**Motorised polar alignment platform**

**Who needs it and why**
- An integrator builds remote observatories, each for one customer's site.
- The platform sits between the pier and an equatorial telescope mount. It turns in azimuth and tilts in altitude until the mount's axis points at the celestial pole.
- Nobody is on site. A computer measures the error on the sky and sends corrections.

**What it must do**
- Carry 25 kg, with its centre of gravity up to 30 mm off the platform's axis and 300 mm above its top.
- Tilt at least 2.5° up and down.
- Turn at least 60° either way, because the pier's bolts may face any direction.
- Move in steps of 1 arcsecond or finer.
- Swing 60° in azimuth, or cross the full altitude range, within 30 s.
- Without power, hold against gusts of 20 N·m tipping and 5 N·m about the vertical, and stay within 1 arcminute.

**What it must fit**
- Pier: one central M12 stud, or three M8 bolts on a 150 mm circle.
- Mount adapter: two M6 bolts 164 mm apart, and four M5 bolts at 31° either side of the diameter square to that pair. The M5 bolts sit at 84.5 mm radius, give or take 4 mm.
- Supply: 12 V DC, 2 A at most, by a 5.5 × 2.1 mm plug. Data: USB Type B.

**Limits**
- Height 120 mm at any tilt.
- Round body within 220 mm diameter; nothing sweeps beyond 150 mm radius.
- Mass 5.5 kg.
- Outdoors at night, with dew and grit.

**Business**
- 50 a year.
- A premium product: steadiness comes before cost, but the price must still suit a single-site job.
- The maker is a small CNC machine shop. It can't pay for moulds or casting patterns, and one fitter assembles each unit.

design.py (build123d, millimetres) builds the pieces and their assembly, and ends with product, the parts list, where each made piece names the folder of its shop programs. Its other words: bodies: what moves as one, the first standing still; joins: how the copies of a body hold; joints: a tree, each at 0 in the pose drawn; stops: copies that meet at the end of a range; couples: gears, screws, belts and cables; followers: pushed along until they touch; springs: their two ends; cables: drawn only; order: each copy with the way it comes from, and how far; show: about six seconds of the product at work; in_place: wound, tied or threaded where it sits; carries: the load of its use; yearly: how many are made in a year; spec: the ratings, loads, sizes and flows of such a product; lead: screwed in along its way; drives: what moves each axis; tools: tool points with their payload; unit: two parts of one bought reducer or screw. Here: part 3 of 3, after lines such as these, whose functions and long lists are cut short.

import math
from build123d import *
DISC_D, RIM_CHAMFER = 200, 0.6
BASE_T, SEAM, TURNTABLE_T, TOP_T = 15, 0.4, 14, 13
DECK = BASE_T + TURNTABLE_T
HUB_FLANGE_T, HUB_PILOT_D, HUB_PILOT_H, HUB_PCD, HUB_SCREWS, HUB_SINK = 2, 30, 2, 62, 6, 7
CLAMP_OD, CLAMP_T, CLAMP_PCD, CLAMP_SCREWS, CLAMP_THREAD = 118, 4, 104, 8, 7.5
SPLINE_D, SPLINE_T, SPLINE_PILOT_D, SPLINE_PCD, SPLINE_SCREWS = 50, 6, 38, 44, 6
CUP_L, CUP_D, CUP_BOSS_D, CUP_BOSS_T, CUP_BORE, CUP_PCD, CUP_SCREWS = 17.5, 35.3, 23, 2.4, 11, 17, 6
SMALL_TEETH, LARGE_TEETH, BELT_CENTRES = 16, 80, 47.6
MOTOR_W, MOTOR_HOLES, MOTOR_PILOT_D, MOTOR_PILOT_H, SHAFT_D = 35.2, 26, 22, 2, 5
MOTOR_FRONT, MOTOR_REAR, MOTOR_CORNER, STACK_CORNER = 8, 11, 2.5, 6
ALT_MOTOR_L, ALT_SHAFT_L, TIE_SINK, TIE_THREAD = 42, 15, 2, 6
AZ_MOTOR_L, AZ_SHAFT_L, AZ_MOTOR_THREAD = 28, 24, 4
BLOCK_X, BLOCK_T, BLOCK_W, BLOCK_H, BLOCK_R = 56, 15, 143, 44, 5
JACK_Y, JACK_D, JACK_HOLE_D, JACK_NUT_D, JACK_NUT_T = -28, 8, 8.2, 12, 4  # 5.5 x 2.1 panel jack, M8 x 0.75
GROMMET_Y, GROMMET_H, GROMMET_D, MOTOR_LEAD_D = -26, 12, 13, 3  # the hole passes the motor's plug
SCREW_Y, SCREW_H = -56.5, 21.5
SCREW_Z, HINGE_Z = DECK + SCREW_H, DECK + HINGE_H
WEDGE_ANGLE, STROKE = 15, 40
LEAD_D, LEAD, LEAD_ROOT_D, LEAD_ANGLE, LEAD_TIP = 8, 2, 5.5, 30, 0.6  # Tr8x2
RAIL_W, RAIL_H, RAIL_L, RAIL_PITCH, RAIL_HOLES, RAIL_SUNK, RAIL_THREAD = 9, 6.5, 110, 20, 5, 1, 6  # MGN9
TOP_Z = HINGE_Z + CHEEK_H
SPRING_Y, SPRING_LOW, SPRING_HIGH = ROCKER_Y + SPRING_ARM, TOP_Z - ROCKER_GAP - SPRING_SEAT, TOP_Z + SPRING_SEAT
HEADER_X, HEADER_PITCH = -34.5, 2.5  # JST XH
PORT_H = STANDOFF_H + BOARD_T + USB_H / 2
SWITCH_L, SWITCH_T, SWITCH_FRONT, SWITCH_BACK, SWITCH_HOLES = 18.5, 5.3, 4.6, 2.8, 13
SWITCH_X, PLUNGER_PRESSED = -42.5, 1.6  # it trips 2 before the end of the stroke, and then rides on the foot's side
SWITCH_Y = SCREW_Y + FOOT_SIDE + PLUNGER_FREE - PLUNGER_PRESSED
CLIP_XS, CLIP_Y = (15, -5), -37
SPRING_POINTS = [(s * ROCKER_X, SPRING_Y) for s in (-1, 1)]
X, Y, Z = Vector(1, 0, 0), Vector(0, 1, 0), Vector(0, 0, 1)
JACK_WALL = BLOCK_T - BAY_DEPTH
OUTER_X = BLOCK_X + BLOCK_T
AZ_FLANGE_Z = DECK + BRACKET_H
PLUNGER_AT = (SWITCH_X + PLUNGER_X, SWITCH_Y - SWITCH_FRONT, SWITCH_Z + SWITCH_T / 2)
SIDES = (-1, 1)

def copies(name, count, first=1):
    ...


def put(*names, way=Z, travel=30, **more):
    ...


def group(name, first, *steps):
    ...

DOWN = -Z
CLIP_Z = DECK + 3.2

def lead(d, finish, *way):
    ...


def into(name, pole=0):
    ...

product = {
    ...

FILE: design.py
    "carries": [{"on": ["Top plate-1"], "newtons": 245}],
    "springs": [{"copy": f"Spring-{k}", "from": ["rocker", [x, y, SPRING_LOW]], "to": ["table", [x, y, SPRING_HIGH]]} for k, (x, y) in enumerate(SPRING_POINTS, 1)],
    # 12 V, 2 A: jack, red and black leads, power header J1, fuse F1, Schottky diode D1, both drivers and the regulator.
    # 5 V, 60 mA: regulator U3 to controller U1, USB bridge U2 and the drivers' logic.
    # Altitude motor, 1 A a phase: driver A1, header J3, four-core lead through the clips and the grommet.
    # Azimuth motor, limited to 0.4 A a phase: driver A2, header J4, four-core lead.
    # Home switch, normally closed: header J5 to an input of U1, by the switch's own two leads.
    # There is no brake, encoder, fan or stop button: U1 disables both drivers on command, and both axes hold without power.
    # All of it turns with the turret, so no inner lead crosses a joint. The user's 12 V and USB leads do, and hang slack.
    # The azimuth is endless and has no zero: each correction is a few degrees from where it stands, and the camera checks it.
    "cables": [
        *[lead(1.4, finish, ((JACK_WALL - OUTER_X + 14, JACK_Y + 2.5 * s, DECK + PORT_H), X), ((-46.5, JACK_Y + 2 * s, 50), (1, 0, 1.5)), ((-40.5, JACK_Y + 1.5 * s, 54.5), X), into("power", s / 2))
          for s, finish in zip(SIDES, ("red plastic", "black plastic"))],
        lead(MOTOR_LEAD_D, "black plastic", ((OUTER_X + ALT_MOTOR_L - MOTOR_REAR / 2, SCREW_Y + MOTOR_W / 2, SCREW_Z), Y), ((95, GROMMET_Y, 47), (-1, 0, -0.4)), ((OUTER_X + 4, GROMMET_Y, DECK + GROMMET_H), -X),
             ((BLOCK_X - 6, GROMMET_Y, DECK + GROMMET_H), -X), ((CLIP_XS[0] + 4, CLIP_Y, CLIP_Z), -X), ((CLIP_XS[1] - 4, CLIP_Y, CLIP_Z), -X),
             ((-23, -30, 44), (-0.5, 0.5, 1)), ((-33, -13, 61), (-0.1, 1, 0)), ((HEADER_X, 5, 61), Y), into("altitude")),
        lead(2.2, "black plastic", ((-MOTOR_W / 2, BELT_CENTRES, AZ_FLANGE_Z - AZ_MOTOR_L + MOTOR_FRONT / 2), -X), ((-28, 60, 38), (0.2, 1.2, 1)), ((-34, 53, 61), (-0.4, -1.2, 0)), into("azimuth")),
        *[lead(1.2, "blue plastic", ((SWITCH_X + SWITCH_L / 2, SWITCH_Y - 1 - s, PLUNGER_AT[2]), X), ((-28 + s, -38 - s, 46), (0, 0.6, 1)), ((-32 + s, -25 - s, 56 - s), (-0.3, 1, 0)), into("home", -s)) for s in SIDES],
    ],
    "order": [
        group("socket end", "Socket block-1", put("Hinge pin-1", way=X),
              put("Thrust bearing inner-1", "Thrust bearing outer-1", way=X), put("Thrust shim-1", way=X), put("Thrust bearing inner-2", "Thrust bearing outer-2", way=X),
              put("Bearing retainer-1", way=X), put(copies("Retainer screw", 2), way=X), put("Power jack-1", way=X, travel=60), put("Jack nut-1", way=-X)),
        group("motor end", "Motor block-1", put("Stop pin-1", way=-X)),
        group("screw", "Lead screw-1", {"put": ["Lead nut-1"], "path": [[38, 0, 0], [20, 0, 0]], "lead": LEAD, "at": [0, SCREW_Y, SCREW_Z]}),
        # The diamond pins are pressed in with their lands facing round the circle.
        group("hub", "Hub-1", put(copies("Flexspline dowel", 2))),
        group("board", "Controller board-1", put("USB socket-1", "Power header-1", "Home header-1", copies("Motor header", 2))),
        group("input", "Input shaft-1", put("Wave generator-1", way=DOWN), put("Wave generator screw-1", way=Y)),
        group("cap", "Reducer cap-1", put("Input bearing inner-1", "Input bearing outer-1", way=DOWN), put("Input bearing inner-2", "Input bearing outer-2")),
        group("azimuth drive", "Motor bracket-1", put("Azimuth motor-1", "Azimuth rotor-1", way=DOWN, travel=55), put(copies("Azimuth motor screw", 4)), put("Small pulley-1"), put("Small pulley screw-1", way=Y)),
        group("altitude drive", ["Altitude motor-1", "Altitude rotor-1"], put("Coupling-1", way=-X), put("Coupling screw-2")),
        group("left cheek", "Relieved cheek-1", put("Hinge bearing inner-1", "Hinge bearing outer-1", way=-X), put("Top dowel-1")),
        group("right cheek", "Cheek-1", put("Hinge bearing inner-2", "Hinge bearing outer-2", way=X), put("Top dowel-2")),
        *[group(f"tyre {k}", f"Roller tyre-{k}", put(f"Roller bearing inner-{k}", f"Roller bearing outer-{k}", way=Y)) for k in (1, 2)],
        group("roller", "Roller axle-1", put("@tyre 1", way=-Y), put("Roller clip-1", way=-X)),
        group("counter roller", "Counter axle-1", put("@tyre 2", way=Y), put("Counter shim-1", way=Y)),
        group("rocker", "Rocker-1", put("@counter roller", way=-Y), put("Counter axle screw-1", way=DOWN)),
        group("top", "Top plate-1", put("@roller", way=DOWN), put(copies("Axle screw", 2), way=DOWN)),
        {"put": ["Turntable-1"]},
        put(copies("Block dowel", 4), copies("Standoff", 6), copies("Cable clip", 2)),
        # The rail is pushed against the near wall of its groove while its screws are tightened.
        put("Rail-1"), put(copies("Rail screw", RAIL_HOLES)), put("Carriage-1", way=-X, travel=80), put("Carriage-2", way=X, travel=80),
        # The wedge is pushed against its lip. The screws under its flange are set in from the side, and driven through its holes.
        put("Wedge-1"), put([f"Wedge screw-{k}" for k in (1, 3, 5, 7)], travel=50),
        {"put": [f"Wedge screw-{k}" for k in (2, 4, 6, 8)], "path": [[0, 0, 9], [0, 14, 0], [0, 0, 50]]},
        # The nut's screws are tightened once the lead screw runs in its bearings, so the nut finds its own centre.
        put("@socket end", travel=60), put("@screw", way=X, travel=150), put("Lock nut-1", way=-X), put(copies("Nut screw", 2), way=X, travel=50),
        put("@motor end", travel=60), put(copies("Block screw", 4), way=DOWN),
        # For repair the board tilts out past the reducer, once the top plate, the rocker and the relieved cheek are off.
        {"put": ["@board"], "path": [[0, 0, 0.3], [19, 0, 0], [0, 0, 60]]}, put(copies("Board screw", 4), travel=50),
        put("Home switch-1", "Home plunger-1", travel=50), put(copies("Switch screw", 2), travel=50),
        put("Reducer housing-1", travel=60), put(copies("Housing screw", SPLINE_SCREWS), way=DOWN),
        put("@hub", way=DOWN), put("Azimuth bearing inner-1", "Azimuth bearing outer-1", way=DOWN),
        put("Clamp ring-1", way=DOWN), put(copies("Clamp screw", CLAMP_SCREWS), way=DOWN),
        put("Base disc-1", way=DOWN), put(copies("Hub screw", HUB_SCREWS), way=DOWN),
        put("@altitude drive", way=X, travel=60), put(copies("Altitude motor screw", 4), way=X, travel=55), put("Coupling screw-1"), put("Grommet-1", way=X),
        put("Power plug-1", "Home plug-1", copies("Motor plug", 2), travel=50),
        {"put": ["@left cheek"], "path": [[8, 0, 0], [0, 0, 60]]}, put("@right cheek", travel=40), put("Pivot screw-1", way=X),
        {"put": ["@rocker"], "path": [[0, 8.5, 0], [0, 0, 70]]}, put("Rocker pin-1", way=-X), put("Rocker pin-2", way=X), put(copies("Rocker pin screw", 2)),
        put("Flexspline-1", travel=80), put(copies("Flexspline screw", CUP_SCREWS), travel=80), put("Circular spline-1", travel=60),
        put("@input", travel=60), put("@cap", travel=60), put(copies("Cap screw", SPLINE_SCREWS), travel=65),
        put("Shim-1"), put("Large pulley-1"), put("Large pulley screw-1", way=Y, travel=100),
        # The endless belt is looped round both pulleys as the motor is offered up, and tensioned in the slots
        put("@azimuth drive", travel=70), {"put": ["Belt-1"], "in_place": "wound"}, put(copies("Bracket washer", 2), travel=65), put(copies("Bracket screw", 2), travel=75),
        # The upper covers tie the cheeks; their screws are tightened after the top plate's.
        put("Upper cover-1", way=-Y, travel=50), put(copies("Upper cover screw", 4), way=-Y, travel=50), put("Upper cover-2", way=Y, travel=50), put(copies("Upper cover screw", 4, 5), way=Y, travel=50),
        # The top plate's screws draw it down on the springs. Then the pivot screw is turned in until the hinge has no play, and locked.
        put(copies("Spring", 2)), put("@top", travel=40), put(copies("Top screw", 4)), put("Pivot nut-1", way=X),
        put("Lower cover-1", way=-Y, travel=50), put(copies("Lower cover screw", 4), way=-Y, travel=50), put("Lower cover-2", way=Y, travel=50), put(copies("Lower cover screw", 4, 5), way=Y, travel=50),
    ],
    "show": [
        {"move": {"wedge": -STROKE / 2}, "seconds": 1},
        {"move": {"azimuth": 60, "wedge": STROKE / 2}, "seconds": 2},
        {"move": {"azimuth": -25, "wedge": -10}, "seconds": 1.6},
        {"move": {"azimuth": 6, "wedge": 4}, "seconds": 0.9},
        {"move": {"azimuth": 0, "wedge": 0}, "seconds": 0.5},
    ],
    "spec": {"size": [None, DISC_D, TOP_Z + TOP_T], "grams": 4500, "volts": 12, "watts": 24, "mates": [["Base disc-1", "M12"], ["Motor block-1", "NEMA 14"], ["Motor bracket-1", "NEMA 14"]]},
}
